Hello,

We rent reception equipment to hotels, bank branches and trade fairs. We want a guide robot: a wheeled humanoid with a turning head, arms that gesture and a touch screen, which greets visitors and leads them to a room. It carries nothing. We would take 600 a year, at 7,500 euros each or less.

Units go in and out of vans every week. Two fitters must be able to lift one, so 60 kg at most, no wider than 620 mm and no taller than 1,650 mm. With its arms lowered it must turn round inside a 700 mm circle. Floors are indoors, dry and level, with door strips up to 8 mm. It should lead at 1 m/s or more and never drive down stairs. Venue staff push it by hand when it is off.

Strangers lean on these things. With the robot held steady, nothing may break at 100 N sideways on a hand, backwards on the forehead, or into the top edge of the picture. A blocked arm must give way below 20 N at the hand. Staff need a stop control that they can hit from behind: category 1 to IEC 60204-1.

It runs on 24 V and lasts ten hours on a charge: 60 % waiting, 25 % attending, 15 % guiding. It backs onto our docks, whose two contact strips lie 59 and 88 mm above the floor. Our content is made for one 21.5 inch open-frame touch display, used upright: 292 x 496 x 14 mm, VESA 100, 4.2 kg. The picture's middle should be 900 to 1,150 mm high.

Our depot must be able to change the battery, a drive wheel and the parts that scuff most with hand tools.

We understand that you cut, weld and machine in house, and buy in castings, forgings, extrusions, rubber, composites, printed parts, plastics of every kind, springs, circuit boards and finishing.

Regards,
Fleet purchasing

## Design

## What hire work asks of it

The hard cases are strangers' hands, not driving. A push of 100 N on the forehead acts 1,473 mm above the floor. The same force on a hand acts 555 mm from the shoulder's axis, which makes 55 N m. At 49 kg the robot weighs 481 N. It has to be narrow, so mass belongs low: battery, wheel motors and steel plate in the base, thin plastic shells above.

| Choice | Taken | Alternative | Why it loses |
|---|---|---|---|
| Drive position | two wheels at the base's middle, four castors | driven axle 150 mm further back | the front would sweep 2 x (295 + 150) = 890 mm; the limit is 700 |
| Wheel mounting | both wheels on one sprung cradle | wheels fixed to the plate | front castors on an 8 mm strip lift the wheels about 4 mm |
| | | each wheel sprung alone | sideways only the castors, 105 to 115 mm out, would prop the body without give |
| Arm bearing | shaft in its own two bearings | arm on the gearhead's 8 mm shaft | 55 N m / 50 mm³ = 1,100 MPa |
| Elbow | fixed | driven | a 0.4 kg motor there adds about 1 N m at the shoulder, plus wiring and price |
| Skirt | two vacuum-formed halves | injection moulded | two very large moulds weigh on the price at 600 a year |

## Grip without lifting the castors

Two 140 mm hub-motor wheels stand 440 mm apart. Their carriers trail 135 mm behind one cross shaft and are pinned to it, so the wheels rise and fall together, 10 mm each way. A spring over each axle gives 90 N; with its own weight a wheel bears about 118 N.

The shaft lies 95 mm above the floor, so forward thrust presses the wheels down by 95/135 = 0.70 of itself. At a friction of 0.6 each wheel then bears 118 / (1 - 0.42) = 203 N, and the pair pulls 244 N. Lifting the front castors over 8 mm takes about 132 N if they carry half of the castors' 245 N. That is 4.6 N m a wheel, against 4 rated and the drive's peak of 10. In reverse the effect turns round and leaves about 100 N, so strips have to be crossed forwards.

## One backbone

A 50.8 mm square tube with a 1.9 mm wall runs from the deck to the chest. Its foot shares four screws with posts to the bottom plate, so its load bypasses the thin deck. The forehead push makes 126 N m at the 22 mm cable hole, which is 30 MPa. The shells hang on the frame.

The chest frame is one bent sheet, 4.76 mm thick, that places both shoulders, the neck and the stop button.

## Arms that get pulled

A 17 mm shaft runs in two 6003 bearings 37 mm apart. The hand load gives 55 N m / 37 mm = 1.5 kN on each, about half of its static rating, and 115 MPa in the shaft. The arm's spine is 9.53 mm aluminium; at its 35 mm wide root it sees about 100 MPa.

The tightest of the metal sections worked here is the chest frame's cheek. With the arm raised, the hand is 510 mm ahead of the bend: 51 N m / 287 mm³ = 180 MPa, in steel that yields at 235.

We estimate the arm at 1 kg with its centre 0.2 m out, so it needs 2 N m. A NEMA 17 stepper with a 27:1 gearhead gives 3.5. A coupling slips at 4 N m, so a blocked hand feels at most (4 + 2) / 0.555 = 11 N. The home switch finds the arm again at mid swing.

## Head and screen

The head turns 45 degrees each way on a hollow spindle in two 6805 bearings, with its cable through the 14 mm bore. Reaching 60 deg/s in 0.1 s takes about 0.16 N m for a 1.5 kg head; the stepper and its 3:1 gears give 0.6. The forehead push puts about 15 MPa into the spindle at the upper bearing.

The display leans back 18 degrees, with its middle 1,023 mm high. It hangs by two shoulder screws in keyholes while two M4 screws go in from behind, so one fitter can mount it.

## Materials and processes

| Pieces | Material | Process |
|---|---|---|
| Bottom plate, axle caps, battery tray, lidar and dock brackets | mild steel S235 | laser cut, some bent; zinc plated |
| Column, foot, gussets, stays, waist plate | mild steel S235 | sawn or laser cut, some bent, welded, powder coated |
| Chest frame, screen brackets | mild steel S235 | laser cut, bent, powder coated |
| Deck, head bracket, arm spines, forearm plates | aluminium 5052-H32 | laser cut, some bent; anodised |
| Wheel carriers | aluminium 6061-T6 | milled |
| Bearing housings, neck spindle, elbow barrels, neck gear | aluminium 6061-T6 | turned; gear hobbed |
| Shoulder shafts; pivot shaft; posts | 42CrMo4; C45; 11SMnPb30 | turned |
| Neck pinion, stop guides; dock contacts | brass | turned, pinion hobbed; laser cut |
| Skirt halves | ABS | vacuum formed, routed |
| Base cover, bumper | PC-ABS | injection moulded |
| Other shells | ABS | injection moulded |
| Visor, ear lenses | PC | injection moulded |
| Springs; boards | spring steel; FR4 | coiled; placed and reflowed |

Sheet work needs jigs but no press tools. The thick spine is 5052 because it has to take a 10 mm bend radius. Most mouldings have 2.5 or 3 mm walls and part along their seams. The head's shells lap, which keeps the lamps' light in; the torso's lap from 975 mm up, which lines up their skins.

Motors, gearheads, bearings, castors, lidar, computers, battery and wheel driver are bought.

## Power, stopping and cables

A 24 V, 20 Ah pack holds 480 Wh. We expect 30 W waiting, 55 W attending and 72 W guiding, or 43 W over the stated day: nine tenths of the pack lasts 10 hours.

The stop button sits on the upper back behind a palm-sized pad. The wheel driver brakes at once; 0.8 s later two relays cut all five motors. The computers stay on.

Four cables enter the column through a grommet and take one corner each. The arms have no wires. The wheel leads have slack for the suspension.

Five sensors round the bumper look down for stairs. A 40 m lidar looks out through a slot in the base cover.

## Building and servicing

The order is chassis and wheel cradle, bumper and cover, deck, battery, column, electronics, skirt, chest with its drives, torso front, screen, torso rear, arms, head. The fuse and hatch come last.

The battery tray has four screws underneath. A wheel drops out after two screws, but its lead must also be unplugged behind the hatch and freed from a cable tie on the bottom plate, which is reached with the battery out. A side panel has three screws, the bumper eight and the light strip's plug.

## Check against the brief

- **Width, height, mass:** met as drawn; 560 of 620 mm, 1,500 of 1,650 mm, 49 of 60 kg.
- **Turning circle:** met as drawn; about 635 of 700 mm over the screen's lower corners, with the arms at their lowest.
- **Speed:** met; 985 deg/s on a 70 mm radius is 1.2 m/s, with 1 asked.
- **8 mm strips:** to be tested forwards; missed in reverse, with 100 N against 132. Larger castors must be worked out.
- **Stairs:** to be tested; braking from 1.2 m/s at 100 N takes 49 x 1.2² / 200 = 0.35 m of the 0.45 m that the sensors see, so the delay left has to be worked out.
- **Pushing by hand:** met on a flat floor. A slow push over an 8 mm strip misses: it takes 132 N, and 481 x 179 / 1,122 = 77 N at shoulder height tips the robot. That needs the larger castors and a low handle. There is no mechanical brake, and at 1 m/s the brake resistor drags by about 32 W / 1 m/s = 32 N. The robot therefore rolls on a ramp when off. On a van's ramp that can run someone down, so before release it needs a label that bans ramps; two fitters lift it in and out of the van.
- **100 N loads:** to be tested. The sections worked for hand and forehead stay below yield, but the chest frame's margin is only 1.3, and the screen's mount is not worked out here and has to be.
- **Blocked arm:** met; 11 N of the 20 allowed, from the coupling's setting.
- **Stop:** category 1 by its sequence, to be tested. The white pad hides the red button; as an emergency stop it would have to be red itself. Before release the pad must be moulded in red and the shield round it painted yellow.
- **Ten hours at 24 V:** to be tested; the estimated draw gives 10 hours from nine tenths of a new pack; a larger one must cover ageing.
- **Dock strips, display, picture height:** met in size and height; 59 and 88 mm, VESA 100, 1,023 mm within 900 to 1,150. The contacts lie 20 mm inside the base's rear edge: the buyer must be asked whether the docks reach.
- **Depot work:** met for the battery and side panels; the leads of wheel and bumper run up through the deck and make those changes slower, so they are to be tested. The base cover, as wide as the bumper, comes off only with the deck and must be made removable. The robot has to be raised or laid down for battery, wheels and bumper.
- **Price:** not costed; quotes at 600 a year must show 7,500 euros or less. The formed skirt, the fixed elbows and a sheet frame without press tools serve it.

If nobody holds it, a steady 100 N high up tips it. Even about a wheel's centreline, 481 x 220 / 1,122 = 94 N at shoulder height is enough; we estimate 70 N. A wider, longer base would cure that and cost the narrow footprint. Strangers do lean on it, so before release the base must be widened, lengthened and ballasted, then tested for tipping every way. Whether that fits inside 620 mm, 60 kg and the 700 mm circle is still open, and the weight makes door strips harder to climb. None of the changes required before release is in the model yet: it still has the white pad, the 50 mm castors, the 20 Ah pack, the base cover held under the deck and the narrow base, and lacks the yellow shield, the low handle, the ramp label and the added ballast.

design.py (build123d, millimetres) builds the pieces and their assembly, and ends with product, the parts list, where each made piece names the folder of its shop programs. Part 1 of 4:

FILE: design.py
"""Reception and guide robot with a 21.5 inch screen. It faces -y; its left side is +x."""

import math
from bisect import bisect
from collections import namedtuple
from functools import cache
from itertools import accumulate

from build123d import *


# ---------------------------------------------------------------- sizes
WALL, BIG_WALL, SEAM, TAPE, DRAFT = 2.5, 3.0, 0.4, 0.1, 1.0  # moulded walls, half a seam, bond line
THIN, LIGHT, SHEET, PLATE, HEAVY, THICK, PCB = 1.52, 2.28, 3.04, 4.76, 6.35, 9.53, 1.6  # stock gauges
BEND_R = {THIN: 2.0, LIGHT: 3.0, SHEET: 4.0, PLATE: 5.0, THICK: 10.0}
CLEAR = {3: 3.4, 4: 4.5, 5: 5.5, 6: 6.6}  # clearance holes
PITCH = {3: 0.5, 4: 0.7, 5: 0.8, 6: 1.0, 8: 1.0}
PILOT, PILOT_DEEP, BOSS, STANDOFF_D, INSERT = 2.3, 12, 5.8, 4.2, 4  # for 2.9 tapping screws, M3 clinch standoffs and M3 x 4 heat-set inserts
LAP, TONGUE, REBATE = 3, (1.25, 2.3), 1.1  # lapped seams: their reach; the tongue's faces and the rebate, under the skin

PLATE_Z, PLATE_R, PLATE_Y, POST_H, POST_D = 66, 266, -7, 72, 15.875
PLATE_TOP = PLATE_Z + PLATE
DECK_Z = PLATE_TOP + POST_H
DECK_TOP, DECK_GAP = DECK_Z + SHEET, 1  # the deck's edge backs the skirt's hem
FOOT_POSTS = [(s * 98, y) for s in (1, -1) for y in (-64, 56)]
DECK_POSTS = [(s * x, y) for x, y in ((64, 204), (181, 46), (155, -46)) for s in (1, -1)]  # under the power board, and before and behind each spring
WHEEL_D, WHEEL_W, TRACK, AXLE_D, AXLE_FLATS = 140, 44, 440, 15, 12
AXLE_Z = WHEEL_D / 2
# Both wheel carriers trail from one cross shaft, to which they are pinned: it keeps the body from heeling, and the wheels' thrust presses them down
PIVOT_Y, PIVOT_BLOCK, PIVOT_HOLES, PIVOT_SWING = -135, (18, 54, 24, 7), 37, 4.25  # pillow block: width, length, centre height, foot; 10 up and 10 down at the axle
PIVOT_Z = PLATE_TOP + PIVOT_BLOCK[2]
PIVOT_D, PIVOT_SEAT, JOURNAL_D, PIVOT_PLAY, END_PLAY = 15.875, 15, 12, 0.04, 0.3
CARRIER_X, CARRIER_W, CARRIER_H, CARRIER_NOSE, LUG_L, LUG_Z, CAP_Y = 181, 25.4, 24, 15, 44, -7, 14.5
POST_THREAD, CAP_THREAD = (6, 15), (5, 14)  # size and depth
CARRIER_Z = PIVOT_Z - CARRIER_H / 2 - AXLE_Z
CARRIER_TOP = CARRIER_Z + CARRIER_H
SPRING_D, SPRING_WIRE, SPRING_COILS, SPRING_FREE = 22, 2.2, 6, 57.5  # 90 N each, 141 N when 10 up: the wheels bear 235 N at rest and 400 N when they pull, and no castor lifts on a 10 mm strip
SPRING_POCKET = (22.4, 4)
SPRING_Z = AXLE_Z + CARRIER_TOP - SPRING_POCKET[1]
SPRING_L = DECK_Z - SPRING_Z
BUMP, BUMP_STUD, REBOUND, REBOUND_Y = (15, 30), (4, 10), (16, 5), -48  # rubber buffers end the travel; the upper one hangs inside the spring and centres it
CASTORS, CASTOR_D, CASTOR_TRAIL, CASTOR_HOLES = [(s * x, y) for x, y in ((105, -197), (115, 176)) for s in (1, -1)], 50, 18, 46  # as far out as they can swivel
BATTERY, BATTERY_Y, TRAY_HOLES, TRAY_RIM = (160, 200, 72), 28, (194, 120), 19
DRIVER, DRIVER_Y, DRIVER_HOLES, TIE_AT = (150, 97, 31), 89, (138, 60), (124, 70, 7)
LIDAR_Y, LIDAR_Z, LIDAR_D, LIDAR_HOLES, LIDAR_FEET = -214, 99, 76, 40, (56, 40)
COMPUTER, COMPUTER_Y, COMPUTER_HOLES = (150, 110, 48), -155, (166, 80)
POWER_BOARD, POWER_Y, BOARD_EDGE, STANDOFF_L = (164, 124), 139, 5, 12
BRAKE_AT, BRAKE, BRAKE_FEET, BRAKE_TAG = (142, 95), (16, 50, 16), (10.7, 19.85), 35  # 50 W resistor, cooled by the deck
SOCKET_H, SOCKET_L, BATTERY_PLUGS = 10, 3, {"power": (-40, 36, 17), "thermistor": (-20, 36, 8)}  # across, height, width
DRIVER_PLUGS = {"bus": (-33, -1, 12), "power": (-9, -1, 18), "left": (13, -1, 20), "right": (13, 1, 20)}  # along, side, width
COMPUTER_PLUGS = {"power": (-45, 1, 12), "network": (-22, 1, 16), "lidar": (45, 1, 14)}
DECK_PORTS, PORT_D = [(s * 104, 138) for s in (1, -1)], 32

# Base; rows of an upright body: height, half width, front, rear, fullness, seam
BASE_SEAM, SLOT_Z, HEM_Z, SLOT_BACK, BUMPER_Z, COVER_MOUTH = 65, 114, 142, -96, 36, 232
BASE = [(58, 280, -295, 280, 2, 0), (90, 278, -293, 278, 2, 0), (114, 272, -288, 272, 2, 0), (150, 258, -275, 258, 2, 0)]
BUMPER = [(30, 261, -276, 261, 2, 0), (50, 274, -289, 274, 2, 0), (72, 282, -297, 282, 2, 0)]
WHEEL_ARCH = (WHEEL_W + 8, 90, 10)  # in the deck and the cover's flange
COVER_SCREWS = [(s * x, y) for s in (1, -1) for x, y in ((160, 183), (200, -85), (50, -85))]
COVER_GATES, GATE_RELIEF = [(0, SLOT_BACK + 10), (172, 172), (-172, 172)], 6  # holes in the deck clear the sprues' stubs
BUMPER_SCREWS = [(s * x, y) for s in (1, -1) for x, y in ((62, -254), (222, -116), (222, 102), (92, 225))]
SENSOR_ANGLES, SENSOR_W, SENSOR_Z, SENSOR_SCREW = (-90, -48, -132, 48, 132), 24, 56, 30
SENSOR_DIP = 30  # its 45 degree field meets the floor from 45 to 450 outside the bumper
SENSOR_PORT, SENSOR_PORT_D = (-52, 14), 14  # behind and beside each sensor, wide enough for its plug
DOCK_W, DOCK_Z, DOCK_Y, DOCK_BRACKET_Y, DOCK_SCREWS = 160, (44, 111), 257, 240, (62, 98)
CONTACT, CONTACT_Z, CONTACT_STUDS, SOCKET_AT = (62, 16), (88, 59), 40, (55, 74)
CONTACT_SLEEVE, STUD_L, WASHER, NUT_H = (3.2, 5), 16, (3.2, 7, 0.5), 2.4  # a sleeve through the panel takes the nut's load
LUG, LUG_REACH = (3.2, 6, 0.8), 14  # ring terminal, between two nuts
DOCK_EYE = (144, 13, 128)  # width, height, centre

# Skirt
SKIRT = [(130, 266, -282, 266, 2, 0), (150, 258, -275, 258, 2, 0), (225, 232, -252, 232, 2, 0), (305, 212, -234, 211, 2, 0), (425, 192, -217, 189, 2, 0),
         (545, 175, -202, 170, 2, 0), (663, 157, -187, 151, 2, 0), (745, 143, -174, 136, 2, 0), (850, 123, -156, 116, 2, 0)]
RIM_Z, RIM_SLOPE = 795, 15
SPEAKER_Z, GRILLE_STEP, GRILLE_RINGS, GRILLE_D = 571, 8.5, 7, 3.2
SONAR_Z, SONAR_WINDOW, SONAR_D, SONAR_GAP = 445, (54, 25), 16, 24
SONAR_PIP = (0, -209, SONAR_Z)  # takes the sprue behind the bezel
PRESENCE_Z, PRESENCE_D, SWITCH_Z, SWITCH_D = 733, 20.5, 533, 22.5
HATCH = [(-144, 200, 30), (144, 200, 30), (114, 606, 75), (-114, 606, 75)]  # corners and their radii
TRIM_T = 4.0  # thick enough for the melt to close the ring
TRIM_LAP = 4  # the trim is rebated over the side panel's edge
BLOCK, BLOCK_BOSS, BLOCK_R, BLOCK_SLANT = (16, 28, 3), (9, 6), 200, 3  # bonded behind the formed sheet at each fixing; its face fits the skirt, its tip the stay's tab
PANEL_SCREWS = [(18, 660), (78, 250), (-108, 250)]
TRIM_OUT = [(-28, 750), (15, 736), (45, 700), (58, 650), (68, 550), (82, 450), (103, 340), (116, 272), (112, 231), (85, 213), (0, 210), (-99, 211),
            (-135, 231), (-147, 277), (-145, 355), (-134, 460), (-117, 560), (-101, 650), (-88, 700), (-65, 737)]
TRIM_IN = [(-30, 724), (2, 713), (29, 683), (43, 641), (54, 550), (68, 450), (89, 340), (102, 274), (100, 240), (78, 226), (0, 223), (-95, 224),
           (-125, 240), (-135, 278), (-133, 355), (-122, 460), (-105, 560), (-89, 645), (-77, 686), (-58, 714)]

COLUMN, COLUMN_WALL, COLUMN_Y, COLUMN_TOP, TRUNK_Z, TRUNK_D = 50.8, 1.9, -20, 1125, 215, 22
TRUNK_SPREAD, TRUNK_BEND, TRUNK_CORNER, CHEST_DROP = 3.5, 35, 13, -68  # its four cables: their places in the grommet, their bend, their places in the tube, and where three of them drop into the chest
FOOT_TOP, FOOT, GUSSET = DECK_TOP + HEAVY, (226, 150), (58, 100)
STAYS = {"lower": (290, 268, 268), "upper": (640, 618, 584)}  # heights of the plate, its side screws and its hatch screw
STAY_W, SKIRT_SCREW_Y, HATCH_TAB_W, HATCH_RESTS = 30, 9, 16, (150, 128, 105)
SPEAKER_Y, SPEAKER_HOLES, SPEAKER_CUT = -171, 82, 94
WAIST_TOP, WAIST_SCREW_X = 956, 47
CHEST_BOLTS, SCREEN_BOLTS, SLEEVE_D, SLEEVE_HOLE = (992, 1050, 1105), (1015, 1080), 10, 10.1

# Waist: rows square to the skirt's rim
WAIST = [(-6, 137, -184, 126, 2, -8), (4, 132, -176, 121, 2, -8), (15, 123, -159, 112, 2, -8), (32, 107, -132, 98, 2.1, -8), (64, 89, -103, 80, 2.2, -6),
         (110, 76, -80, 70, 2.4, -2), (150, 70, -65, 70, 2.5, 4), (200, 66, -47, 78, 2.5, 16)]
WAIST_BAND = (14, 0.8)  # the raised rim round its foot: height and step

# Torso
AXIS_Y, SHOULDER_Z, STUB_D, STUB_X, STUB_BLEND = 56, 1122, 96, 157, 14
TORSO = [(825, 80, -132, -30, 2.5, -82), (870, 90, -148, 10, 2.5, -56), (912, 98, -151, 47, 2.5, -28), (975, 110, -144, 77, (2.5, 2.6), 12), (1040, 124, -130, 107, (2.5, 2.9), 47),
         (1075, 130, -121, 120, (2.5, 3.0), AXIS_Y), (1122, 136, -108, 132, (2.5, 3.1), AXIS_Y), (1175, 134, -88, 138, (2.5, 3.2), AXIS_Y), (1284, 124, -66, 136, (2.5, 3.2), AXIS_Y)]
TORSO_ENDS = dict(end=66)
TORSO_HEM, TAIL = 836, [(-130, 962), (-60, 930), (0, 912), (60, 930), (130, 962)]
SHIELD, SHIELD_TOP = [(0, 1295), (72, 1272), (89, 1218), (86, 1160), (77, 1100), (60, 1035), (41, 993), (0, 973)], 1222  # its outline, which is cut off straight
YOKE, YOKE_STEP = [(-150, 1204), (AXIS_Y, 1198), (112, 1218), (160, 1220)], 0.8  # a crease that falls from the shield's corners toward the shoulders
SHIELD_SUNK, STOP_Z, STOP_HOLE, STOP_FACE, STOP_PAD = 4.5, 1160, 34, 148, [(-50, 1112, 16), (50, 1112, 16), (0, 1218, 10)]
GUIDES, GUIDE_PIN, GUIDE_BOSS = [(s * 22, 1150) for s in (1, -1)], (6, 60), (10.5, 14)  # two pins guide the pad and keep it from turning
GUIDE_D, GUIDE_SEAT, GUIDE_BORE, GUIDE_ENDS = 12.7, 10, 6.2, (-21, 19)  # their sleeves in the chest frame's lip
PAD_RESTS, STOP_TRAVEL, MUSHROOM = [(0, 1196), (34, 1122), (-34, 1122)], 4, (30, 7)  # pips land on the shield just after the button's stroke
PAD_FINGERS, FINGER_W = 4, 10  # they spring over the button's head, and let the pad be pulled off to reach the shield's screws
CHEST_WINDOW, LAP_FROM = (134, 138, 1057), 975
SHIELD_SCREWS = [(s * 26, 127.3, 1126) for s in (1, -1)]  # under the stop pad
FRONT_SCREWS = [(50, -68, 1152), (50, -108, 975)]
REAR_LIP_Y, WEB_Y = 107, COLUMN_Y + COLUMN / 2
REAR_SCREWS = [(55, REAR_LIP_Y, 1178), (36, WEB_Y + PLATE, 1028)]
MOTION_BOARD, MOTION_Z = (124, 64), 1165

CHEEK_X, HUB_X, HUB_D, HUB_T, HUB_PCD = 83, 186, 52, 8, 26
HOUSING_L, HOUSING_D, HOUSING_BORE, FLANGE_D, FLANGE_T, FLANGE_PCD = 89, 44, 36, 68, 6, 60
DOWEL_R, DOWEL_ANGLES, DOWEL_HOLE = 28, (0, 165), 5.1  # two dowels centre the housing on the cheek, one way round
SHOULDER_BEARING, SHOULDER_SEATS = (17, 35, 10), (42, 79)  # 6003
GEAR_PCD, GEAR_PILOT, GEAR_SHAFT, COUPLING_AT, COUPLING = 28, 22, 8, 3, (30, 34)
SET_SCREWS, SHAFT_END, SHAFT_NOSE, FLAT_END, SHAFT_STEP, SHAFT_COLLAR = (9, 30), 22, 12, 36, 38, 22
SENSOR_AT, SPOT_FACE, NOTCH_W, NOTCH_FLOOR = 64, (11.113, 0.8), 11.113, 5  # the home switch sees the shaft over one half of the swing and a notch over the other
SWITCH, SWITCH_GAP = (5, 0.5, 25), 0.5  # M5 x 0.5 inductive switch, which trips at 0.8
STOP_R, STOP_RING, RING_BORE, STOP_PIN, SWING, OVERRUN = 19, 5, 36, (7.938, 12.7), (-15, 45), 3  # 5/16 x 1/2 inch dowel

# Arms; rows: distance from the joint, half width, inner, outer, fullness, seam; inner, outer and seam from the robot's middle
ARM_ANGLE, ELBOW_ANGLE, ELBOW_AT, BARREL_D, BARREL_X, BARREL_BLEND = 22, 30, 272, 92, 158, 8
UPPER = [(-54, 52, 166, 214, 2.5, 184), (32, 54, 174, 234, 2.5, 200), (80, 54, 186, 248, 2.5, 216), (160, 52, 200, 261, 2.5, 231), (225, 47, 213, 267, 2.5, 243),
         (256, 42, 229, 267, 2.5, 248), (312, 38, 232, 265, 2.5, 249)]
UPPER_ENDS = dict(start=50, end=40)
FORE = [(-33, 32, 188, 217, 2.5, 203), (60, 44, 177, 216, 2.5, 197), (140, 47, 171, 213, 2.5, 192), (205, 44, 170, 208, 2.5, 189), (305, 39, 171, 205, 2.5, 187)]
FORE_ENDS, PALM_AT, PALM_D, PALM_X = dict(start=32, end=60), 138, 19, 167  # a round stud on the forearm's inner side
UPPER_COVER = [(24, 0), (40, 20), (80, 34), (150, 39), (220, 34), (268, 20), (287, 0)]
FORE_COVER = [(27, 0), (38, 19), (70, 30), (115, 34), (155, 30), (180, 18), (189, 0)]
COVER_T, ELBOW_D, ELBOW_SEAT, ELBOW_RING, ELBOW_HOLES, ELBOW_THREAD = 1.8, 34, 207, 225, 20, (4, 12)
ELBOW_COUNT, ELBOW_SPIGOT, ELBOW_PLAY = 6, 29, 0.1  # the barrel passes through the shell and bears on the forearm plate
SPINE_X, SPINE_BEND, SPINE_W, SPINE_NECK = 243, 30, 35, 30
UPPER_SCREWS = [(s, side * 21, x) for s, x in ((85, 218), (210, 240)) for side in (1, -1)]
SPINE_SCREWS = [(0, 33, HUB_X), (0, -33, HUB_X), (238, 0, SPINE_X)]
FORE_PLATE_Z, FORE_PLATE = ELBOW_SEAT - BIG_WALL - HEAVY, [(-17, 12, 6), (0, 21, 8), (20, 21, 8), (168, 8, 5)]
FORE_SCREWS = [(s, 0, ELBOW_SEAT - BIG_WALL) for s in (55, 160)]

# Neck
NECK_Z, NECK_H, NECK_D, NECK_PCD, NECK_THREAD, NECK_BEARING = 1213, 50, 54, 46, (4, 11), (25, 37, 7)  # 6805
SPINDLE_D, SPINDLE_BORE, SPINDLE_PCD, SPINDLE_END, SPINDLE_TOP = 31, 14, 23, -28, 1350
MODULE, GEAR_TEETH, PINION_TEETH, BACKLASH, GEAR_Z, NECK_PIN_R, PIN_D = 1.25, 60, 20, 0.15, (-18, -10), 31, 5
CENTRES, TURN, NEMA = MODULE * (GEAR_TEETH + PINION_TEETH) / 2, 45, 31  # NEMA 17
PINION_PHASE = 180 / PINION_TEETH
COLLAR_D, COLLAR_TOP, THROAT_D = 75, 1322, 80

# Head
HEAD = [(1284, 76, -93, 104, (2.8, 2.3), 20), (1352, 88, -102, 133, (2.9, 2.4), 38),
        (1400, 95, -105, 152, (3.0, 2.5), 48), (1500, 93, -98, 156, (3.0, 2.5), 48)]
HEAD_ENDS = dict(start=36, end=66)
VISOR = [(0, 1463), (34, 1460), (58, 1447), (70, 1420), (73, 1385), (70, 1345), (60, 1316), (38, 1299), (0, 1295)]
VISOR_APEX = (0, 90, 1380)  # its edge leans toward this point, so that it has no feather
VISOR_LAND = 1.0  # off the top of visor, mask and recess: a flat through the visor's whole wall takes the gate, inside the seam
VISOR_T, MASK_T, FACE_WINDOW = 2.0, 1.5, (100, 100, 1362)
EYE_ROWS, MOUTH_ROWS, LAMP_STEP = (3, 5, 5, 7, 7), (7, 7, 5, 3), (4, 4.5)  # lamps in each row of a matrix, from the top
FEATURES = {"LEFT": (33, 1393, EYE_ROWS), "RIGHT": (-33, 1393, EYE_ROWS), "MOUTH": (0, 1326, MOUTH_ROWS)}
MASK_WINDOWS = [(42, 36, 10, 29, 1393), (42, 36, 10, -29, 1393), (50, 28, 10, 0, 1326)]
EAR_Y, EAR_Z, EAR_H = (58, 69, 78), 1406, 62  # tips, hollow, belly
FACE_Y, SKULL_Y, SKULL_RAMP, EAR_TAB = -58, 138, (106, 50), (66, 65)  # uprights of the head bracket; start and angle of its ramp; length and angle of its ears
FACE_SCREWS, TIE_SCREWS, TIE_L = [(s * 59, 1378) for s in (1, -1)], [(s * 38, 1434) for s in (1, -1)], 180  # two spacers tie the shells to each other
TIE_Y = FACE_Y + SHEET + TIE_L
SKULL_SCREWS = [(17, 1430), (-17, 1430), (0, 1398)]
FACE_BOARD, FACE_BOARD_Z, FACE_POST_L, FACE_POSTS = (96, 102), 1363, 20, [(s * 42, z) for s in (1, -1) for z in (1374, 1408)]

# Screen, from the middle of its face
SCREEN, SCREEN_R, SCREEN_AT, SCREEN_LEAN = (320, 526), 12, (0, -195, 1023), 18
PICTURE, PANEL, GASKET_T = (268, 476), (292, 496, 14), 1.0  # 21.5 inch panel
BEZEL_DEEP, BACK_DEEP, BULGE, CAMERA_Y = WALL + GASKET_T + PANEL[2], 42, (20, 48), 253
VESA, VESA_Y, VESA_GAP = 100, 50, 64  # VESA MIS-D 100, M4, on two rails with the leads between them
HANGER, HANGER_DROP = (5.5, 4, 8.5, 2.4), 10  # DIN 923 M4: shoulder and head; they drop into keyholes
MICROPHONES, MICROPHONE, MICROPHONE_PORT, DUCT = (-115, -45, 45, 115), (6, 4), 1.5, (30, 40, 7, 237)  # in line with the camera; the duct for their leads
SIDE_PAD = (16, 3, -62)  # on the housing's left edge: length, width, place
SCREEN_SCREWS = [(s * 152, y) for s in (1, -1) for y in (-240, -80, 80, 240)]
VENTS = (-196, -188, -180, 150, 158, 166)
TABLET, TABLET_Y, TABLET_HOLES = (130, 96, 18), -64, (144, 70)
TABLET_PLUGS = {"power": (-20, -1, 10), "network": (0, -1, 14), "speaker": (20, -1, 6),  # for the body's leads: between the rails, in the back's opening
                "video": (-50, 1, 14), "touch": (-30, 1, 9), "backlight": (-10, 1, 10), "camera": (25, 1, 6), "microphones": (45, 1, 12)}

SEAT_TIGHT = 0.02  # on the diameter of pressed bearing seats and pin holes
SEAT_PLAY = 0.02  # the bearing at a shaft's collar is pressed onto the shaft first, and slides into an H7 seat with it
UP, DOWN, FRONT, REAR = (0, 0, 1), (0, 0, -1), (0, -1, 0), (0, 1, 0)
LOW, HIGH = (Align.CENTER, Align.CENTER, Align.MIN), (Align.CENTER, Align.CENTER, Align.MAX)
SIDES = (1, -1)


# ---------------------------------------------------------------- sculpted bodies
def sin(degrees):
    return math.sin(math.radians(degrees))


def cos(degrees):
    return math.cos(math.radians(degrees))


def tan(degrees):
    return math.tan(math.radians(degrees))


def section(x, y0, y1, z0, z1, n, mid, slope):
    """The outline across X at x: y0 to y1 wide at height mid, z0 to z1 high. n: 2 an ellipse, 3 full; (above, below). Both halves lean in from mid by slope."""
    y, half, edges = (y0 + y1) / 2, (y1 - y0) / 2, []
    for high, power in zip((z1 - mid, z0 - mid), n):
        lean = min(slope * abs(high), 0.6 * half)
        turns = [k * math.pi / 400 for k in range(401)]
        rise = [abs(math.sin(t)) ** (2 / power) if 0 < k < 400 else 0 for k, t in enumerate(turns)]
        fine = [(y + (half - lean * r) * math.copysign(abs(math.cos(t)) ** (2 / power), math.cos(t)), mid + high * r) for t, r in zip(turns, rise)]
        run = [0, *accumulate(math.dist(a, b) for a, b in zip(fine, fine[1:]))]
        spots = [(bisect(run, s := run[-1] * k / 12) - 1, s) for k in range(1, 12)]
        points = [fine[0], *([a + (b - a) * (s - run[i]) / (run[i + 1] - run[i]) for a, b in zip(fine[i], fine[i + 1])] for i, s in spots), fine[-1]]
        ways = [Vector(0, -lean, way * high).normalized() * (run[-1] / 12) for way in (1, -1)]
        edges.append(Edge.make_spline([Vector(x, *p) for p in points], ways, parameters=list(range(13)), scale=False))
    return Wire(edges)


def domed(row, depth):
    """Rows that close an end over depth."""
    x, y0, y1, z0, z1, n, mid = row
    return [(x + depth * (1 - math.sqrt(1 - f * f)), y0 * f, y1 * f, mid + (z0 - mid) * f, mid + (z1 - mid) * f, n, mid) for f in (0.12, 0.2, 0.3, 0.4, 0.5, 0.6, 0.7, 0.8, 0.87, 0.93, 0.97, 0.99, 1)]


def even(rows):
    """Rows at even steps, on curves that pass through the given ones and never overshoot them."""
    flat = [(*r[:5], *(r[5] if isinstance(r[5], tuple) else (r[5], r[5])), r[6]) for r in rows]
    steps = [math.hypot(b[0] - a[0], max(abs(v - u) for u, v in zip(a[1:5], b[1:5]))) for a, b in zip(flat, flat[1:])]
    rates = [[(v - u) / h for u, v in zip(a, b)] for a, b, h in zip(flat, flat[1:], steps)]
    slopes = [rates[0], *([2 * p * q / (p + q) if p * q > 0 else 0 for p, q in zip(a, b)] for a, b in zip(rates, rates[1:])), rates[-1]]
    out, count = [], min(max(round(sum(steps) / 15), 8), 28)
    for i in range(count):
        s, k = i * sum(steps) / (count - 1), 0
        while k < len(steps) - 1 and s > steps[k]:
            s, k = s - steps[k], k + 1
        t, h = s / steps[k], steps[k]
        r = [(1 + 2 * t) * (1 - t) ** 2 * a + t * (1 - t) ** 2 * h * p + t * t * (3 - 2 * t) * b + t * t * (t - 1) * h * q for a, b, p, q in zip(flat[k], flat[k + 1], slopes[k], slopes[k + 1])]
        out.append((*r[:5], (r[5], r[6]), r[7]))
    return out


def laid(rows, depth=0.0, start=None, end=None):
    """Even rows, sunk by depth under the skin; start and end: the depths of the domes that close them."""
    rows = [(x, -half, half, z0, z1, n, mid) for x, half, z0, z1, n, mid in rows]
    if start:
        rows = domed(rows[0], start) + rows[1:]
    if end:
        rows = rows[:-1] + domed(rows[-1], -end)[::-1]
    rows, out = even(rows), []
    for k, row in enumerate(rows):
        a, b = rows[max(k - 1, 0)], rows[min(k + 1, len(rows) - 1)]
        leans = [math.atan2((b[i] - a[i]) * way, b[0] - a[0]) for i, way in ((2, 1), (3, -1), (4, 1))]
        shift = depth * sum(map(math.sin, (leans[0], *leans))) / 4
        half, low, high = ((depth - shift * math.sin(lean)) / math.cos(lean) for lean in leans)
        out.append((row[0] + shift, row[1] + half, row[2] - half, row[3] + low, row[4] - high, *row[5:]))
    return out


def body(rows, depth=0.0, draft=1.5, on=Plane.XY, **ends):
    """A smooth solid along X through rows (x, half width, z0, z1, fullness, seam); with depth, what lies so far under its skin."""
    skin = laid(rows, **ends)
    near = [(skin[max(k - 1, 0)], skin[min(k + 1, len(skin) - 1)]) for k in range(len(skin))]
    steep = [min(math.hypot(1, (b[2] - a[2]) / (b[0] - a[0])), 4) for a, b in near]
    return Solid.make_loft([on * section(*r, tan(draft) * s) for r, s in zip(laid(rows, depth, **ends), steep)])


def side_of(rows, side, on=Plane.XY, gap=SEAM, **ends):
    """All that lies on one side of a body's seam."""
    line = [Vector(r[0], -400, r[6] + gap * side) for r in laid(rows, **ends)]
    a, b, out = line[0], line[-1], Vector(100, 0, 0)
    seam = Edge.make_spline(line) if max(p.Z for p in line) - min(p.Z for p in line) > 1e-6 else Edge.make_line(a, b)
    corners = [b, b + out, Vector(b.X + 100, -400, b.Z + side * 500), Vector(a.X - 100, -400, b.Z + side * 500), a - out, a]
    return Solid.extrude(on * Face(Wire([seam, *(Edge.make_line(p, q) for p, q in zip(corners, corners[1:]))])), on.y_dir * 800)


def standing(rows):
    return [(z, half, -rear, -front, n, -seam) for z, half, front, rear, n, seam in rows]


UPRIGHT = Plane((0, 0, 0), x_dir=UP, z_dir=FRONT)
RIM = Plane((0, 0, RIM_Z), x_dir=(1, 0, 0), z_dir=(0, -sin(RIM_SLOPE), cos(RIM_SLOPE)))


@cache
def base_body(depth=0.0):
    return body(standing(BASE), depth, 0, UPRIGHT)


@cache
def bumper_body(depth=0.0):
    return body(standing(BUMPER), depth, 0, UPRIGHT)


@cache
def skirt_body(depth=0.0):
    return body(standing(SKIRT), depth, 0, UPRIGHT)


@cache
def waist_body(depth=0.0):
    return body(standing(WAIST), depth, 0, Plane(RIM.origin, x_dir=RIM.z_dir, z_dir=-RIM.y_dir))


@cache
def torso_body(depth=0.0):
    return body(standing(TORSO), depth, on=UPRIGHT, **TORSO_ENDS)


@cache
def head_body(depth=0.0):
    return body(standing(HEAD), depth, on=UPRIGHT, **HEAD_ENDS)


@cache
def upper_body(depth=0.0):
    return body(UPPER, depth, **UPPER_ENDS)


@cache
def fore_body(depth=0.0):
    return body(FORE, depth, **FORE_ENDS)


# ---------------------------------------------------------------- features
def at(point, way=UP, across=None):
    """A place whose z points along way."""
    return Location(Plane(point, x_dir=across, z_dir=way))


def spot(solid, start, way):
    """Where a ray from inside a body leaves it, and the skin's normal there."""
    ray = Axis(start, way)
    return max((hit for face in solid.faces() for hit in face.find_intersection_points(ray)), key=lambda hit: hit[0].dot(ray.direction))


def pin(point, way, d, length, draft=0.0):
    """A round post from point along way, which widens by its draft."""
    on = Plane(point, z_dir=way)
    return Solid.make_cone(d / 2, d / 2 + length * tan(draft), length, on) if draft else Solid.make_cylinder(d / 2, length, on)


def slab(x0, x1, y0, y1, z0, z1):
    return Solid.make_box(x1 - x0, y1 - y0, z1 - z0, Plane((x0, y0, z0)))


def grid(across, along, x=0, y=0):
    return [(x + i * across / 2, y + k * along / 2) for i in SIDES for k in SIDES]


def circle(d, count, first=0):
    return [(d / 2 * cos(first + 360 * k / count), d / 2 * sin(first + 360 * k / count)) for k in range(count)]


def both(points, axis=0):
    """Half an outline and its mirror image."""
    return [*points, *((-a, b) if axis == 0 else (a, -b) for a, b in points[-2:0:-1])]


def loop(points, grow=0.0):
    """A smooth closed outline through points, moved out by grow."""
    turn = math.copysign(1, sum(a[0] * b[1] - a[1] * b[0] for a, b in zip(points, points[1:] + points[:1])))
    line = Edge.make_spline([Vector(*p) for p in points], periodic=True)
    steps = [line.param_at_point(Vector(*p)) if k else 0 for k, p in enumerate(points)]
    return Wire([Edge.make_spline([Vector(*p) + (line % u).cross(Vector(UP)) * grow * turn for p, u in zip(points, steps)], periodic=True)])


def cornered(corners, grow=0.0):
    """An outline through corners (x, y, radius), moved out by grow."""
    face = Face(Wire.make_polygon([c[:2] for c in corners]))
    for x, y, radius in corners:
        if radius:
            face = face.fillet_2d(radius, [face.vertices().sort_by_distance((x, y, 0))[0]])
    return face.outer_wire().offset_2d(grow) if grow else face.outer_wire()


def oblong(across, along, radius, x=0, y=0, grow=0.0):
    return cornered([(x + i * (across / 2 + grow), y + k * (along / 2 + grow), radius + grow) for i, k in ((-1, -1), (1, -1), (1, 1), (-1, 1))])


def prism(outline, on, start, end, grow=0.0, draft=0.0):
    """outline(grow) drawn on a plane from start to end along its normal; it widens toward the end by its draft."""
    first = on.offset(start) * outline(grow)
    if not draft:
        return Solid.extrude(Face(first), on.z_dir * (end - start))
    return Solid.make_loft([first, on.offset(end) * outline(grow + abs(end - start) * tan(draft))], ruled=True)


def well(seat, way, d, length=110, hole=None):
    """A sunk boss for a screw of size d that stands on seat: its counterbore and hole, and its outside."""
    seat, way, bore = Vector(seat), Vector(way), 2 * d + 1.5
    return [pin(seat + way * WALL, way, bore, length, 0.6), pin(seat - way, way, hole or CLEAR[d], WALL + 2)], pin(seat, way, bore + 3.6, length, 0.6)


def boss(tip, way, length=40):
    """A boss for a 2.9 tapping screw, from its tip to the wall."""
    return pin(tip, way, BOSS, length, 0.6) - pin(tip, way, PILOT, PILOT_DEEP)


Moulding = namedtuple("Moulding", "skin room side slides", defaults=[()])  # what the cavity leaves, what the core takes, the cavity's side of the parting, side cores


def shell(moulding):
    with BuildPart() as part:
        add(moulding.skin)
        add(moulding.side, mode=Mode.INTERSECT)
        add(moulding.room, mode=Mode.SUBTRACT)
        for slide in moulding.slides:
            add(slide, mode=Mode.SUBTRACT)
    return part.part


def lap(form, rows, ends, above=0):
    """The tongue on an upright body's rear shell, and the rebate for it in the front shell."""
    seam = max((edge for edge in form.edges() if edge.center().X > 0), key=lambda edge: edge.bounding_box().size.Z)
    points = sorted(((p.X, p.Z) for p in (seam @ (k / 60) for k in range(61))), key=lambda p: p[1])
    outline = both([(0, points[0][1]), *points[1:-1], (0, points[-1][1])])
    under = lambda depth: prism(lambda g: loop(outline, g), FACING, -AXIS_Y - 10, 100, -depth)
    past = lambda reach, low: side_of(standing(rows), -1, UPRIGHT, -reach, **ends) & slab(-200, 200, -200, 200, low, 1600)
    return (under(TONGUE[0]) - under(TONGUE[1])) & past(LAP, above), under(REBATE) & past(LAP + SEAM, above - 1)


def inlay(outer, inner, patch, side):
    """A cover between two skins, as large as patch."""
    with BuildPart() as room:
        add(slab(-600, 600, -600, 600, -100, 1600))
        add(patch - inner, mode=Mode.SUBTRACT)
    return Moulding(outer, room.part, side)


Panel = namedtuple("Panel", "sketch taps flanges", defaults=[(), ()])  # a flat of sheet; taps: (x, y, thread), and a pitch that isn't coarse
Flange = namedtuple("Flange", "middle heading width angle panel")  # bent from its parent's edge; its own y runs away from the bend


def blank(outline, holes=(), windows=()):
    """A sketch with round holes (x, y, d) and windows."""
    with BuildSketch() as sketch:
        add(Face(outline))
        for x, y, d in holes:
            with Locations((x, y)):
                Circle(d / 2, mode=Mode.SUBTRACT)
        for window in windows:
            add(Face(window), mode=Mode.SUBTRACT)
    return sketch.sketch


def tab(width, length, radius=4):
    return cornered([(-width / 2, 0, 0), (width / 2, 0, 0), (width / 2, length, radius), (-width / 2, length, radius)])


def sized(points, d):
    return [(x, y, d) for x, y in points]


def flats(panel, t, place=Location()):
    """Each flat of a bent piece with its place, and the bend that leads to it."""
    yield panel, place, None
    for flange in panel.flanges:
        edge = place * Pos(*flange.middle) * Rot(0, 0, flange.heading - 90)
        centre = t + BEND_R[t] if flange.angle > 0 else -BEND_R[t]
        strip = Face(Wire.make_polygon([(x * flange.width / 2, 0, z) for x, z in ((-1, 0), (1, 0), (1, t), (-1, t))]))
        bend = edge * Solid.revolve(strip, abs(flange.angle), Axis((0, 0, centre), (math.copysign(1, flange.angle), 0, 0)))
        for child, where, inner in flats(flange.panel, t, edge * Pos(0, 0, centre) * Rot(flange.angle, 0, 0) * Pos(0, 0, -centre)):
            yield child, where, bend if inner is None else inner


def sheet(panel, t):
    with BuildPart() as part:
        for flat, place, bend in flats(panel, t):
            extrude(place * flat.sketch, t, dir=Plane(place).z_dir)
            if bend is not None:
                add(bend)
            if flat.taps:
                add([place * pin((x, y, 0), UP, d, t) for x, y, d, *_ in flat.taps], mode=Mode.SUBTRACT)
    return part.part


def turned(profile):
    """A round piece about z from the corners (radius, z) of its section."""
    with BuildPart() as part:
        with BuildSketch(Plane.XZ):
            add(Face(Wire.make_polygon(profile)))
        revolve(axis=Axis.Z)
    return part.part.solid()


# ---------------------------------------------------------------- base covers
FACING = Plane.XZ  # x across, y up, normal to the front
LEFT = Plane.YZ  # x to the rear, y up, normal to the robot's left


def sensor_place(angle):
    """Where a floor sensor looks out of the bumper; its x points outward."""
    point, normal = spot(bumper_body(), (0, 0, SENSOR_Z), (cos(angle), sin(angle), 0))
    return at(point, UP, (normal.X, normal.Y, 0))


def dock_notch(start, end):
    return prism(lambda g: oblong(DOCK_W + 1.5, 80, 1, 0, 275, g), Plane.XY, start, end, draft=0.6)


@cache
def base_cover():
    flange_z = HEM_Z - BIG_WALL
    slot = lambda g: oblong(700, 300, 1, 0, SLOT_BACK - 150, g)
    with BuildPart() as skin:
        add(base_body())
        split(bisect_by=Plane.XY.offset(HEM_Z), keep=Keep.BOTTOM)
        add(prism(slot, Plane.XY, SLOT_Z, HEM_Z + 1, draft=2), mode=Mode.SUBTRACT)  # the lidar's slot
        add(pin((0, LIDAR_Y, SLOT_Z - 4), UP, LIDAR_D + 3, 5, 3), mode=Mode.SUBTRACT)
        add(pin((0, 0, flange_z - 1), UP, 2 * COVER_MOUTH, 5, 3) & slab(-300, 300, SLOT_BACK + 20, 300, 0, 200), mode=Mode.SUBTRACT)
        add([prism(lambda g: oblong(*WHEEL_ARCH, s * TRACK / 2, grow=g), Plane.XY, flange_z - 1, HEM_Z + 1, draft=3) for s in SIDES], mode=Mode.SUBTRACT)
        add([pin((x, y, DECK_Z), DOWN, BOSS + 3, DECK_Z - HEM_Z + 1, 3) for x, y in COVER_SCREWS])  # pads that bear on the deck
        add([pin((x, y, DECK_Z), DOWN, PILOT, PILOT_DEEP) for x, y in COVER_SCREWS], mode=Mode.SUBTRACT)
    with BuildPart() as room:
        add(base_body(BIG_WALL))
        split(bisect_by=Plane.XY.offset(flange_z), keep=Keep.BOTTOM)
        add(prism(slot, Plane.XY, SLOT_Z - BIG_WALL, HEM_Z, BIG_WALL, 2), mode=Mode.SUBTRACT)
        add([pin((x, y, HEM_Z - PILOT_DEEP - 2), UP, BOSS, PILOT_DEEP + 2, 1) for x, y in COVER_SCREWS], mode=Mode.SUBTRACT)
        add(dock_notch(DOCK_Z[1] + 1, BASE_SEAM - 5))
    eye = prism(lambda g: oblong(*DOCK_EYE[:2], 3, 0, DOCK_EYE[2], g), FACING, -240, -340, draft=0.6)
    return Moulding(skin.part, room.part, slab(-400, 400, -400, 400, BASE_SEAM, 300), [eye - room.part])


def make_base_cover():
    return shell(base_cover())


@cache
def bumper():
    wells = [well((x, y, PLATE_Z), DOWN, 4, 34, CLEAR[5]) for x, y in BUMPER_SCREWS]
    with BuildPart() as skin:
        add(bumper_body())
        split(bisect_by=Plane.XY.offset(BUMPER_Z), keep=Keep.TOP)
        add(prism(lambda g: oblong(468, 482, 233, 0, -7, g), Plane.XY, BUMPER_Z + BIG_WALL + 1, BUMPER_Z - 1, draft=3), mode=Mode.SUBTRACT)
        add([pin((x, y, BUMPER_Z + BIG_WALL + 1), DOWN, CASTOR_D + 2 * CASTOR_TRAIL + 4, 5, 3) for x, y in CASTORS], mode=Mode.SUBTRACT)  # room to swivel
        add([prism(lambda g: oblong(WHEEL_W + 8, WHEEL_D + 4, 10, s * TRACK / 2, 0, g), Plane.XY, BUMPER_Z + BIG_WALL + 1, BUMPER_Z - 1, draft=3) for s in SIDES], mode=Mode.SUBTRACT)
        add([cut for cuts, _ in wells for cut in cuts], mode=Mode.SUBTRACT)
    with BuildPart() as room:
        add(bumper_body(BIG_WALL))
        split(bisect_by=Plane.XY.offset(BUMPER_Z + BIG_WALL), keep=Keep.TOP)
        add(slab(-400, 400, -400, 400, BASE_SEAM - SEAM, 100))
        add([outside for _, outside in wells], mode=Mode.SUBTRACT)
        add(dock_notch(DOCK_Z[0] - 1, PLATE_Z))
        add([sensor_place(a) * prism(lambda g: oblong(24, SENSOR_W + 0.6, 1, 0, 0, g), Plane.XY, -0.3, 12, draft=1) for a in SENSOR_ANGLES])
    return Moulding(skin.part, room.part, slab(-400, 400, -400, 400, 0, PLATE_Z + 2))


def make_bumper():
    return shell(bumper())


@cache
def dock_panel():
    height, middle = DOCK_Z[1] - DOCK_Z[0], sum(DOCK_Z) / 2
    outline = lambda g: oblong(DOCK_W, height, 5, 0, middle, g)
    with BuildPart() as skin:
        add(prism(outline, FACING, -DOCK_Y, 2 - DOCK_BRACKET_Y, -0.3, DRAFT))
        add([pin((s * CONTACT_STUDS / 2, DOCK_Y - 4, z), REAR, CONTACT_SLEEVE[1] + 0.3, 5) for s in SIDES for z in CONTACT_Z], mode=Mode.SUBTRACT)
        add(pin((SOCKET_AT[0], DOCK_Y - 4, SOCKET_AT[1]), REAR, 8.3, 5), mode=Mode.SUBTRACT)
    with BuildPart() as room:
        add(prism(outline, FACING, BIG_WALL - DOCK_Y, 4 - DOCK_BRACKET_Y, -BIG_WALL, DRAFT))
        add([boss((s * DOCK_SCREWS[0], DOCK_BRACKET_Y, DOCK_SCREWS[1]), REAR) for s in SIDES], mode=Mode.SUBTRACT)
    return Moulding(skin.part, room.part, slab(-200, 200, DOCK_BRACKET_Y, 400, 0, 200))


def make_dock_panel():
    return shell(dock_panel())


# ---------------------------------------------------------------- skirt
GRILLE = [(0, SPEAKER_Z), *((x, SPEAKER_Z + z) for ring in range(1, GRILLE_RINGS + 1) for x, z in circle(2 * ring * GRILLE_STEP, 6 * ring))]


@cache
def skirt_tab(z, rear=False):
    """Where a stay's tab meets the hatch, or the skirt's blocks, at height z: its distance from the middle, and its lean."""
    start, way, under = ((HATCH_TAB_W / 2, 0, z), REAR, 0.04) if rear else ((0, SKIRT_SCREW_Y, z), (1, 0, 0), BLOCK_BOSS[1] + 0.08)
    point, normal = spot(skirt_body(BIG_WALL + under), start, way)
    return point.dot(Vector(way)), math.degrees(math.atan2(normal.Z, normal.dot(Vector(way))))


def flush_screw(start, way):
    """A countersunk screw's place, just under the skirt's skin."""
    return at(spot(skirt_body(), start, way)[0] - Vector(way) * 0.3, way)


@cache
def skirt_seats(half):
    """The four places where the front (-1) or the rear (1) shell is screwed to the stays; their x points away from the seam."""
    tabs = [(z, *skirt_tab(z)) for _, z, _ in STAYS.values()]
    return [Plane((s * x, half * SKIRT_SCREW_Y, z), x_dir=(0, half, 0), z_dir=(s * cos(lean), 0, sin(lean))) for z, x, lean in tabs for s in SIDES]


@cache
def skirt_screws(half):
    return [flush_screw(seat.origin, seat.z_dir) for seat in skirt_seats(half)]


@cache
def hatch_screws():
    tabs = [(z, *skirt_tab(z, True)) for _, _, z in STAYS.values()]
    return [flush_screw((0, y, z), (0, cos(lean), sin(lean))) for z, y, lean in tabs]


@cache
def panel_screws(side):
    """Their places on a side panel's skin."""
    hits = [spot(skirt_body(-TAPE - WALL), (0, y, z), (side, 0, 0)) for y, z in PANEL_SCREWS]
    return [at(point, normal, normal.cross(Vector(UP))) for point, normal in hits]


def panel_inserts(half):
    """Where those screws meet the blocks behind the front (-1) or the rear (1) shell."""
    return [place * Pos(0, 0, -WALL - BIG_WALL - 2 * TAPE) for s in SIDES for place in panel_screws(s) if place.position.Y * half > 0]


def skirt_blocks(half):
    return [seat.location * Rot(0, BLOCK_SLANT, 0) * Pos(0, 0, BLOCK_BOSS[1]) for seat in skirt_seats(half)] + panel_inserts(half)


@cache
def skirt_block():
    """Its bonding face lies on z = 0."""
    d, high = BLOCK_BOSS
    with BuildPart() as skin:
        add(prism(lambda g: oblong(*BLOCK, grow=g), Plane.XY, -WALL, 1, -0.1, DRAFT))
        add(pin((0, 0, -high - 1), UP, d, high, DRAFT))
        split(bisect_by=Plane(Pos(0, 0, -high) * Rot(0, -BLOCK_SLANT, 0)), keep=Keep.TOP)
    with BuildPart() as barrel:
        with BuildSketch(FACING):
            with BuildLine():
                arc = CenterArc((0, -BLOCK_R), BLOCK_R, 75, 30)
                Polyline(arc @ 1, (-50, -50), (50, -50), arc @ 0)
            make_face()
        extrude(amount=50, both=True)
    return Moulding(skin.part, pin((0, 0, 2), DOWN, INSERT, high + 4), barrel.part)


def make_skirt_block():
    return shell(skirt_block())


def countersink():
    """For an ISO 10642 M3 head."""
    return turned([(0, -5), (1.7, -5), (1.7, -1.66), (4.36, 1), (0, 1)])


def on_skirt(z, way):
    point, normal = spot(skirt_body(), (0, 0, z), way)
    return at(point, normal, (1, 0, 0))


def skirt_half(half):
    with BuildPart() as part:
        add(skirt_body())
        add(slab(-300, 300, *sorted((half * SEAM, half * 320)), HEM_Z + SEAM, 900), mode=Mode.INTERSECT)
        split(bisect_by=RIM, keep=Keep.BOTTOM)
        add(skirt_body(BIG_WALL), mode=Mode.SUBTRACT)
        add([place * countersink() for place in skirt_screws(half)], mode=Mode.SUBTRACT)
        add([place * pin((0, 0, -1), UP, CLEAR[3], 6) for place in panel_inserts(half)], mode=Mode.SUBTRACT)
    return part.part


def sonar_window(grow=0.0):
    return oblong(*SONAR_WINDOW, 12, 0, SONAR_Z, grow)


def make_skirt_front():
    with BuildPart() as part:
        add(skirt_half(-1))
        add([prism(sonar_window, FACING, 150, 260), on_skirt(PRESENCE_Z, FRONT) * pin((0, 0, -8), UP, PRESENCE_D, 10)], mode=Mode.SUBTRACT)
        add([pin((x, -170, z), FRONT, GRILLE_D, 45) for x, z in GRILLE], mode=Mode.SUBTRACT)
    return part.part


def make_skirt_rear():
    with BuildPart() as part:
        add(skirt_half(1))
        add(prism(lambda g: cornered(HATCH, g), FACING, -60, -300), mode=Mode.SUBTRACT)
    return part.part


@cache
def hatch():
    patch = prism(lambda g: cornered(HATCH, g), FACING, -60, -300, -2 * SEAM)
    return inlay(skirt_body(), skirt_body(BIG_WALL), patch, slab(-300, 300, 80, 400, 100, 900))


def make_hatch():
    with BuildPart() as part:
        add(shell(hatch()))
        add([place * countersink() for place in hatch_screws()], mode=Mode.SUBTRACT)
        add(on_skirt(SWITCH_Z, REAR) * pin((0, 0, -8), UP, SWITCH_D, 10), mode=Mode.SUBTRACT)
    return part.part


@cache
def side_panel():
    patch = prism(lambda g: loop(TRIM_IN, g), LEFT, 80, 280, TRIM_LAP)
    return inlay(skirt_body(-TAPE - WALL), skirt_body(-TAPE), patch, slab(90, 400, -300, 300, 100, 900))


@cache
def side_trim():
    patch = prism(lambda g: loop(TRIM_OUT, g), LEFT, 100, 255, -0.5, 0.6) - prism(lambda g: loop(TRIM_IN, g), LEFT, 256, 99, draft=0.6)
    rebate = prism(lambda g: loop(TRIM_IN, g), LEFT, 257, 98, TRIM_LAP + SEAM, 0.3) & skirt_body(-2 * TAPE - WALL)
    return inlay(skirt_body(-TAPE - TRIM_T), skirt_body(-TAPE), patch - rebate, slab(90, 400, -300, 300, 100, 900))


@cache
def make_side_panel_left():
    with BuildPart() as part:
        add(shell(side_panel()))
        add([place * pin((0, 0, 1), DOWN, CLEAR[3], 5) for place in panel_screws(1)], mode=Mode.SUBTRACT)
    return part.part


def make_side_panel_right():
    return mirror(make_side_panel_left(), Plane.YZ)


@cache
def make_side_trim_left():
    return shell(side_trim())


def make_side_trim_right():
    return mirror(make_side_trim_left(), Plane.YZ)


@cache
def sonar_bezel():
    patch = prism(sonar_window, FACING, 190, 230, -TAPE) - [pin((s * SONAR_GAP / 2, -180, SONAR_Z), FRONT, SONAR_D + 0.2, 60) for s in SIDES]
    cover = inlay(skirt_body(-0.5), skirt_body(WALL - 0.1), patch, slab(-100, 100, -300, -190, 400, 500))
    return cover._replace(room=cover.room - pin(SONAR_PIP, FRONT, 2.8, 4, DRAFT))


def make_sonar_bezel():
    return shell(sonar_bezel())


@cache
def waist():
    with BuildPart() as skin:
        add([waist_body(), waist_body(-WAIST_BAND[1]) & RIM.location * slab(-400, 400, -400, 400, -2, WAIST_BAND[0])])
        split(bisect_by=Plane.XY.offset(WAIST_TOP), keep=Keep.BOTTOM)
        add(prism(lambda g: oblong(COLUMN + 5, COLUMN + 5, 5, 0, COLUMN_Y, g), Plane.XY, WAIST_TOP - 4, WAIST_TOP + 1, draft=3), mode=Mode.SUBTRACT)
        add([pin((s * WAIST_SCREW_X, COLUMN_Y, WAIST_TOP - 4), UP, CLEAR[4], 5) for s in SIDES], mode=Mode.SUBTRACT)
    with BuildPart() as room:
        add(waist_body(BIG_WALL))
        split(bisect_by=Plane.XY.offset(WAIST_TOP - BIG_WALL), keep=Keep.BOTTOM)
    return Moulding(skin.part, room.part, RIM.location * slab(-400, 400, -400, 400, 2.5 * SEAM, 400))


def make_waist():
    return shell(waist())


# ---------------------------------------------------------------- torso
@cache
def shouldered(depth=0.0):
    """The torso with its shoulder stubs blended in."""
    with BuildPart() as part:
        add(torso_body(depth))
        with Locations(at((0, AXIS_Y, SHOULDER_Z), (1, 0, 0), FRONT)):
            Cylinder(STUB_D / 2 - depth, 2 * (STUB_X + 3 + depth))
        fillet(part.edges(Select.NEW), STUB_BLEND + depth)
    return part.part


@cache
def yoke():
    over = Wire.make_polygon([*YOKE, (YOKE[-1][0], 1400), (YOKE[0][0], 1400)])
    return torso_body(-YOKE_STEP) & prism(lambda g: over, LEFT, -200, 200)


@cache
def torso_lap():
    return lap(torso_body(), TORSO, TORSO_ENDS, LAP_FROM)

def torso_half(side, wall, wells):
    """Skin and room of the front (1) or rear (-1) shell, with neck hole and sunk bosses."""
    with BuildPart() as skin:
        add([shouldered(), yoke()])
        add([cut for cuts, _ in wells for cut in cuts], mode=Mode.SUBTRACT)
    with BuildPart() as room:
        add(shouldered(wall))
        add(pin((0, AXIS_Y, NECK_Z + 40), UP, COLLAR_D + 2, 50))
        add([Pos(s * STUB_X, AXIS_Y, SHOULDER_Z) * Rot(0, 0, -s * side * DRAFT) * slab(*sorted((0, s * 10)), -52, 52, -52, 52) for s in SIDES])
        add([outside for _, outside in wells], mode=Mode.SUBTRACT)
    return skin.part, room.part, side_of(standing(TORSO), side, UPRIGHT, **TORSO_ENDS)


@cache
def torso_front():
    outer, inner, side = torso_half(1, BIG_WALL, [well((s * x, y, z), FRONT, 3, 60, 4) for x, y, z in FRONT_SCREWS for s in SIDES])
    with BuildPart() as skin:
        add(outer)
        add(prism(lambda g: oblong(*CHEST_WINDOW[:2], 8, 0, CHEST_WINDOW[2], g), FACING, 70, 160, draft=DRAFT), mode=Mode.SUBTRACT)
    with BuildPart() as room:
        add(inner)
        add(torso_lap()[1])
        add(Pos(0, -135, TORSO_HEM) * Rot(4, 0, 0) * slab(-120, 120, -40, 160, -40, 0))
    return Moulding(skin.part, room.part, side)


def make_torso_front():
    return shell(torso_front())


def shield_patch(grow=0.0):
    under_top = Pos(0, 120, SHIELD_TOP + grow) * Rot(DRAFT, 0, 0) * slab(-200, 200, -100, 100, -400, 0)
    return prism(lambda g: loop(both(SHIELD), g), FACING, -50, -150, grow, DRAFT) & under_top


def stop_opening():
    """For the button's head and the pad's two bosses."""
    x, z = GUIDES[0]
    slot = lambda g: oblong(2 * x + GUIDE_D + 1, GUIDE_D + 1, GUIDE_D / 2, 0, z, g)
    return [pin((0, 115, STOP_Z), REAR, STOP_HOLE, 30, DRAFT), prism(slot, FACING, -115, -145, draft=DRAFT)]


@cache
def torso_rear():
    floor = SHIELD_SUNK + WALL
    outer, inner, side = torso_half(-1, WALL, [well((s * x, y, z), REAR, 4) for x, y, z in REAR_SCREWS for s in SIDES])
    with BuildPart() as skin:
        add(outer)
        add(shield_patch() - torso_body(floor), mode=Mode.SUBTRACT)
        add(stop_opening(), mode=Mode.SUBTRACT)
        add([pin(seat, FRONT, PILOT, PILOT_DEEP - 2) for seat in SHIELD_SCREWS], mode=Mode.SUBTRACT)
    with BuildPart() as room:
        add(inner)
        add(shield_patch(WALL) - torso_body(floor + WALL), mode=Mode.SUBTRACT)
        add([pin((x, y - PILOT_DEEP, z), REAR, BOSS, PILOT_DEEP, DRAFT) for x, y, z in SHIELD_SCREWS], mode=Mode.SUBTRACT)
        with BuildSketch(FACING.offset(-50)) as below:
            with BuildLine():
                Spline(*TAIL)
                Polyline(TAIL[-1], (TAIL[-1][0], 740), (TAIL[0][0], 740), TAIL[0])
            make_face()
        add(Solid.extrude(below.sketch.face().moved(Pos(0, 30, -3)), (0, -190, 19)))
    x, y, z = REAR_SCREWS[1]
    return Moulding(skin.part, room.part, side + torso_lap()[0] + [pin((s * x, y - 2, z), REAR, 20, 45) for s in SIDES])  # the lower bosses cross the seam


def make_torso_rear():
    return shell(torso_rear())


@cache
def back_shield():
    patch = shield_patch(-SEAM) - [*stop_opening(), *(pin((x, 100, z), REAR, CLEAR[3], 60) for x, _, z in SHIELD_SCREWS)]
    return inlay(torso_body(SHIELD_SUNK) - [pin(seat, REAR, 6.4, 5, 3) for seat in SHIELD_SCREWS], torso_body(SHIELD_SUNK + WALL - TAPE), patch, slab(-200, 200, AXIS_Y + 2, 300, 900, 1300))


def make_back_shield():
    return shell(back_shield())


@cache
def stop_pad():
    outline = lambda g: cornered([(x, z - STOP_Z, r) for x, z, r in STOP_PAD], g)
    with BuildPart() as skin:
        add(prism(outline, Plane.XY, 0, -22, draft=8))
        fillet(skin.faces().sort_by(Axis.Z)[-1].edges(), 3)
    with BuildPart() as room:
        add(prism(outline, Plane.XY, -WALL, -24, -WALL, 8))
        r, under = MUSHROOM[0] / 2, -WALL - MUSHROOM[1]
        collar = turned([(r - 0.4, -1), (r, under), (r - 0.24, under - 0.2), (r, under - 1.5), (r + 1.3, under - 1.5), (r + 1.5, -1)])  # its bead snaps under the button's head
        finger = collar & prism(lambda g: oblong(FINGER_W, r, 1, 0, r, g), Plane.XY, under - 2, 0, draft=DRAFT)
        fingers = [Rot(0, 0, 360 * k / PAD_FINGERS) * finger for k in range(PAD_FINGERS)]
        bosses = [pin((x, z - STOP_Z, -WALL - GUIDE_BOSS[1]), UP, GUIDE_BOSS[0], GUIDE_BOSS[1] + 1, 0.6) - pin((x, z - STOP_Z, -WALL), DOWN, GUIDE_PIN[0] + 0.05, 20, 0.6) for x, z in GUIDES]
        pips = [pin((x, z - STOP_Z, spot(torso_body(SHIELD_SUNK), (x, AXIS_Y, z), REAR)[0].Y + STOP_TRAVEL + 0.8 - STOP_FACE), UP, 3, 20, DRAFT) for x, z in PAD_RESTS]
        add([*fingers, *bosses, *pips], mode=Mode.SUBTRACT)
    return Moulding(skin.part, room.part, slab(-100, 100, -100, 100, -8, 50) + prism(outline, Plane.XY, -7, -20, -WALL))  # fingers, bosses and pips cross the parting


def make_stop_pad():
    return shell(stop_pad())


# ---------------------------------------------------------------- neck and head
@cache
def neck_collar():
    height = COLLAR_TOP - NECK_Z - NECK_H
    with BuildPart() as skin:
        add(pin((0, 0, 0), UP, COLLAR_D - 1, height + 2, 0.6))
        add([pin((0, 0, -1), UP, SPINDLE_D + 3, WALL + 2), *(pin((x, y, -1), UP, CLEAR[4], WALL + 2) for x, y in circle(NECK_PCD, 2))], mode=Mode.SUBTRACT)
    return Moulding(skin.part, pin((0, 0, WALL), UP, COLLAR_D - 1 - 2 * WALL, height + 5, 0.6), slab(-100, 100, -100, 100, -50, height))


def make_neck_collar():
    return shell(neck_collar())


def visor_patch(grow=0.0):
    apex = Vector(VISOR_APEX)
    rays = [spot(head_body(), (x, 0, z), FRONT)[0] - apex for x, z in both(VISOR)]
    ends = [FACING.offset(-y) * loop([tuple(apex + ray * (y - apex.Y) / ray.Y)[::2] for ray in rays], grow) for y in (-25, -115)]
    land = Plane(apex + rays[0], z_dir=(0, sin(DRAFT), cos(DRAFT))).offset(grow - VISOR_LAND)
    return Solid.make_loft(ends, ruled=True).split(land, Keep.BOTTOM)


FACE_FLOOR = VISOR_T + MASK_T + 2 * TAPE


def face_window(grow=0.0):
    return oblong(*FACE_WINDOW[:2], 20, 0, FACE_WINDOW[2], grow)


@cache
def head_lap():
    return lap(head_body(), HEAD, HEAD_ENDS)


@cache
def head_front():
    wells = [well((x, FACE_Y, z), FRONT, 3, 60) for x, z in FACE_SCREWS + TIE_SCREWS]
    with BuildPart() as skin:
        add(head_body())
        add(visor_patch(-0.5) - head_body(FACE_FLOOR), mode=Mode.SUBTRACT)
        add(prism(face_window, FACING, 60, 115, draft=DRAFT), mode=Mode.SUBTRACT)
        add([cut for cuts, _ in wells for cut in cuts], mode=Mode.SUBTRACT)
    with BuildPart() as room:
        add(head_body(WALL))
        add(visor_patch(1) - head_body(FACE_FLOOR + 2), mode=Mode.SUBTRACT)
        add([pin((0, AXIS_Y, HEAD[0][0] - 10), UP, THROAT_D, 30), head_lap()[1]])
        add([outside for _, outside in wells], mode=Mode.SUBTRACT)
    return Moulding(skin.part, room.part, side_of(standing(HEAD), 1, UPRIGHT, **HEAD_ENDS))


def make_head_front():
    return shell(head_front())


def crescent(grow=0.0):
    tips, hollow, belly = EAR_Y
    high = EAR_H / 2 + grow
    ends = [[Vector(y, EAR_Z + s * high) for s in SIDES] for y in (tips - 1 - grow, tips + 2 + grow)]
    return Wire([Edge.make_three_point_arc(ends[0][0], (hollow - grow, EAR_Z), ends[0][1]), Edge.make_line(ends[0][1], ends[1][1]),
                 Edge.make_three_point_arc(ends[1][1], (belly + grow, EAR_Z), ends[1][0]), Edge.make_line(ends[1][0], ends[0][0])])


@cache
def head_rear():
    r = THROAT_D / 2
    with BuildPart() as room:
        add(head_body(WALL))
        throat = cornered([(-r - 1.5, -20, 0), (r + 1.5, -20, 0), (r, AXIS_Y + r, r - 0.5), (-r, AXIS_Y + r, r - 0.5)])
        add(prism(lambda g: throat, Plane.XY, HEAD[0][0] - 10, COLLAR_TOP + 8))
        add([boss((x, SKULL_Y, z), REAR) for x, z in SKULL_SCREWS], mode=Mode.SUBTRACT)
        add([pin((x, TIE_Y, z), REAR, 2 * INSERT, 40, 0.6) - pin((x, TIE_Y, z), REAR, INSERT, 6) - pin((x, TIE_Y, z), REAR, INSERT - 0.2, 40, -0.6) for x, z in TIE_SCREWS], mode=Mode.SUBTRACT)
    ears = [prism(crescent, LEFT, s * 80, s * 150, draft=0.6) - head_body(WALL) for s in SIDES]
    return Moulding(head_body(), room.part, side_of(standing(HEAD), -1, UPRIGHT, **HEAD_ENDS) + head_lap()[0], ears)


def make_head_rear():
    return shell(head_rear())


@cache
def visor():
    return inlay(head_body(), head_body(VISOR_T), visor_patch(-0.5 - SEAM), slab(-200, 200, -200, -20, 1200, 1600))


def make_visor():
    return shell(visor())


@cache
def face_mask():
    """A black baffle behind the smoked visor, which shows the three lamp matrices and hides the screws."""
    windows = [prism(lambda g: oblong(*window, g), FACING, 20, 120) for window in MASK_WINDOWS]
    return inlay(head_body(VISOR_T + TAPE), head_body(FACE_FLOOR - TAPE), visor_patch(-0.5 - SEAM) - windows, slab(-200, 200, -200, -20, 1200, 1600))


def make_face_mask():
    return shell(face_mask())


@cache
def ear_lens():
    return inlay(head_body(-0.8), head_body(2), prism(crescent, LEFT, 80, 150, -TAPE, 0.6), slab(70, 200, -200, 200, 1200, 1600))
